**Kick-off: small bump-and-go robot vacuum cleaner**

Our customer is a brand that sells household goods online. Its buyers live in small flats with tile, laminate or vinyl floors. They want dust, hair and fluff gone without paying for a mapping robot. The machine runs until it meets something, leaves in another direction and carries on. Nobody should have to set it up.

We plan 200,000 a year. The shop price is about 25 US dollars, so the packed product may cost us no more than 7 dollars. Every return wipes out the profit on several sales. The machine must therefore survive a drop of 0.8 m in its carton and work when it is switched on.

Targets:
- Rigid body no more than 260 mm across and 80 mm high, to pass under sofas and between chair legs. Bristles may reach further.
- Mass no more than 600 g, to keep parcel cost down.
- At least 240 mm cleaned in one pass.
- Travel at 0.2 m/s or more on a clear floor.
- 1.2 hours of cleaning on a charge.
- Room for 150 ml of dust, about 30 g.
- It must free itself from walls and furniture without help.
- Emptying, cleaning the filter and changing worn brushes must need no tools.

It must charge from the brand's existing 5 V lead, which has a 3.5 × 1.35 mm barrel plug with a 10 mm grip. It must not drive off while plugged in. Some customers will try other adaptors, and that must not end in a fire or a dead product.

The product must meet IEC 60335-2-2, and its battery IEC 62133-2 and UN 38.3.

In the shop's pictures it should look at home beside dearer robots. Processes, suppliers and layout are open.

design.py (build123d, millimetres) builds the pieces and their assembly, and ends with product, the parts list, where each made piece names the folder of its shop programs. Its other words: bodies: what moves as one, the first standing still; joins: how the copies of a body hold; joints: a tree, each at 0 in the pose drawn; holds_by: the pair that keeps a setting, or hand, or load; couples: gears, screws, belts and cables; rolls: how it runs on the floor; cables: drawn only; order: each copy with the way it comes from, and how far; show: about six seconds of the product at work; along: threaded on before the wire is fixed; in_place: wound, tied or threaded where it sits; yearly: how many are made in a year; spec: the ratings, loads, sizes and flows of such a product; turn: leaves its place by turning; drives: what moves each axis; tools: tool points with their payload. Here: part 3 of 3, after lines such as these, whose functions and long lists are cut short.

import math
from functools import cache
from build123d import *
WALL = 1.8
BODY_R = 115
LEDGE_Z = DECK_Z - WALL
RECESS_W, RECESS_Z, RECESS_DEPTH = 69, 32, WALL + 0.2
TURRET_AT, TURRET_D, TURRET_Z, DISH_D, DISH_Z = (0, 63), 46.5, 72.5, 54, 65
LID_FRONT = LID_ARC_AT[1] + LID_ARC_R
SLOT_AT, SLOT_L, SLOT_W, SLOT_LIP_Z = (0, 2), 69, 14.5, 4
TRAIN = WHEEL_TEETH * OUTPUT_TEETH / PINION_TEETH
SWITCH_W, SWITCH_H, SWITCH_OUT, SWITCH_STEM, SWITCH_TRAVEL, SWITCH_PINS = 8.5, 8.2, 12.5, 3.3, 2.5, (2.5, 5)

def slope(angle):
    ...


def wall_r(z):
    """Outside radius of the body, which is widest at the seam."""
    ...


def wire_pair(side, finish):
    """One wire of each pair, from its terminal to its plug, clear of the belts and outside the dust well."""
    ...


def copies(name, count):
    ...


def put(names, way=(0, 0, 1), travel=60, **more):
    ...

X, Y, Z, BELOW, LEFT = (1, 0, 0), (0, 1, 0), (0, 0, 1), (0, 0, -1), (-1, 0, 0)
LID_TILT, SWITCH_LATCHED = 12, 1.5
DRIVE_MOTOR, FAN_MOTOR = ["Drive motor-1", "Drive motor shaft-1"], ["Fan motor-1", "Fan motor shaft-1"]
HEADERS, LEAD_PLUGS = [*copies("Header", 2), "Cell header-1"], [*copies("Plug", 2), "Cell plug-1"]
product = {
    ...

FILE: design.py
    # Rails: 5 V 0.45 A from the charging socket to the charger, through a resettable fuse, a diode against a reversed plug and a clamp
    # against too high a voltage. 3.7 V from the protected cell through Cell plug-1 (3 A): 0.85 A running, 2.9 A as both motors start.
    # Drive motor: Plug-1 (2 A), 0.4 A running, 1.4 A stalled. Fan motor: Plug-2 (2 A), 0.45 A running, 1.6 A stalled.
    # Each motor has a resettable fuse of its own, which holds 0.6 A and is sure to trip at 1.2 A.
    # The latching switch turns both motors on through one transistor, and is the only stop.
    # A plug in the socket opens its break contact, which holds them off.
    # The lamp is lit while they run and while the cell charges, and goes out when it is full.
    # There are no brakes, encoders or sensors, and no wire crosses the swivel.
    "cables": wire_pair(-1, "red rubber") + wire_pair(1, "black rubber"),
    "order": [
        put("Base-1"),
        put("Cell-1", travel=45),
        {"group": "cell clamp", "steps": [put("Cell clamp-1"), put("Cell pad-1", BELOW, 15)]},
        put("@cell clamp", travel=35),
        put(copies("Clamp screw", 2), travel=35),
        {"group": "gearbox", "steps": [
            put("Gearbox base-1"),
            {"group": "main shaft", "steps": [put("Main shaft-1"), put("Output gear-1", travel=20)]},
            put("@main shaft", travel=30),
            {"group": "layshaft", "steps": [put("Layshaft-1"), put("Worm wheel-1", BELOW, 20)]},
            put("@layshaft", travel=30),
            {"group": "motor", "steps": [put(DRIVE_MOTOR), put("Worm-1", X, 15)]},
            put("@motor", travel=30),
            {"group": "gearbox cover", "steps": [put("Gearbox cover-1"), put("Pulley gear-1", travel=15), put("Gear pin-1", travel=20)]},
            put("@gearbox cover", travel=25),
            put(copies("Gearbox screw", 2), travel=25),
            put("Pulley gear-2", travel=15)]},
        put("@gearbox", travel=45),
        put(copies("Mount screw", 2), travel=30),
        put("Carrier-1", BELOW, 30),
        put("Bevel gear-1", BELOW, 25),
        {"group": "axle", "steps": [
            put("Drive axle-1"), put("Bevel gear-2", LEFT, 25),
            {"group": "left wheel", "steps": [put("Drive wheel-1"), put("Tyre-1", LEFT, 10)]}, put("@left wheel", LEFT, 15),
            {"group": "right wheel", "steps": [put("Drive wheel-2"), put("Tyre-2", X, 10)]}, put("@right wheel", X, 15)]},
        put("@axle", BELOW, 30),
        put("Carrier cover-1", BELOW, 20),
        put(copies("Brush pulley", 2)),
        {"group": "fan", "steps": [  # the impeller is pressed on at the bench, with an anvil under the shaft's tail
            put("Fan casing-1"), put(FAN_MOTOR, BELOW, 30), put(copies("Motor screw", 2), travel=30), put("Impeller-1", travel=25)]},
        put("@fan", travel=45),
        put(copies("Casing screw", 2), travel=45),
        put("Fan cover-1"),
        put(copies("Cover screw", 2), travel=20),
        {"group": "board", "steps": [
            put("Board-1"), put(["Switch-1", "Switch stem-1"], travel=10), put(["Lamp-1", "Charging socket-1", *HEADERS], travel=10)]},
        put("@board", travel=30),
        put(copies("Board screw", 2), travel=30),
        put(LEAD_PLUGS, travel=15),
        {"put": ["Belt-1"], "in_place": "wound"},  # the belts are endless, and are stretched over their pulleys
        {"put": ["Belt-2"], "in_place": "wound"},
        put("Button-1", travel=20),
        {"group": "shell", "steps": [put("Shell-1"), put("Turret-1", travel=20)]},
        put("@shell", travel=70),
        put(copies("Rim screw", 4), BELOW, 55),
        *[step for k, side in ((1, "left"), (2, "right")) for step in (
            {"group": f"{side} idler", "steps": [put(f"Idler-{k}"), put(f"Idler axle-{k}", X, 35)]},
            put(f"@{side} idler", BELOW, 30),
            {"group": f"{side} brush", "steps": [  # the hub lies pockets up
                put(f"Brush hub-{k}"), put(copies("Tuft", 6)[3 * k - 3:3 * k], BELOW, 15), put(f"Brush cap-{k}", BELOW, 15)]},
            put(f"@{side} brush", BELOW, 20))],
        put("Filter-1", travel=20),
        put("Filter ring-1", travel=20),
        {"put": ["Lid-1"], "turn": {"at": (0, LID_FRONT, LEDGE_Z), "axis": LEFT, "angle": LID_TILT},
         "path": [(0, -3, 3 * slope(LID_TILT)), (0, 0, 30)]},
    ],
    "show": [
        {"move": {"button": SWITCH_TRAVEL}, "seconds": 0.3},
        {"move": {"button": SWITCH_LATCHED}, "seconds": 0.2},
        {"light": True, "seconds": 0.3},
        {"move": {"rotor": 1080 * TRAIN, "swivel": 1080, "fan": 7200}, "seconds": 2, "steady": True},
        {"move": {"rotor": 1440 * TRAIN, "fan": 12600}, "seconds": 1.5, "steady": True},
        {"move": {"rotor": 2160 * TRAIN, "swivel": 1800, "fan": 18000}, "seconds": 1.5, "steady": True},
        {"move": {"button": SWITCH_TRAVEL}, "seconds": 0.2},
        {"move": {"button": 0}, "seconds": 0.2},
        {"light": False, "seconds": 0.1},
    ],
    "spec": {
        "size": [2 * BODY_R, 2 * BODY_R, TURRET_Z],
        "grams": 500,
        "volts": 3.7, "watts": 3, "run_hours": 1.2,
        "flows": [{"of": "air", "bar": 0.002, "in": (*SLOT_AT, SLOT_LIP_Z + 1), "out": (0, WALL / 2 + RECESS_DEPTH - wall_r(45), 45)}],
    },
}
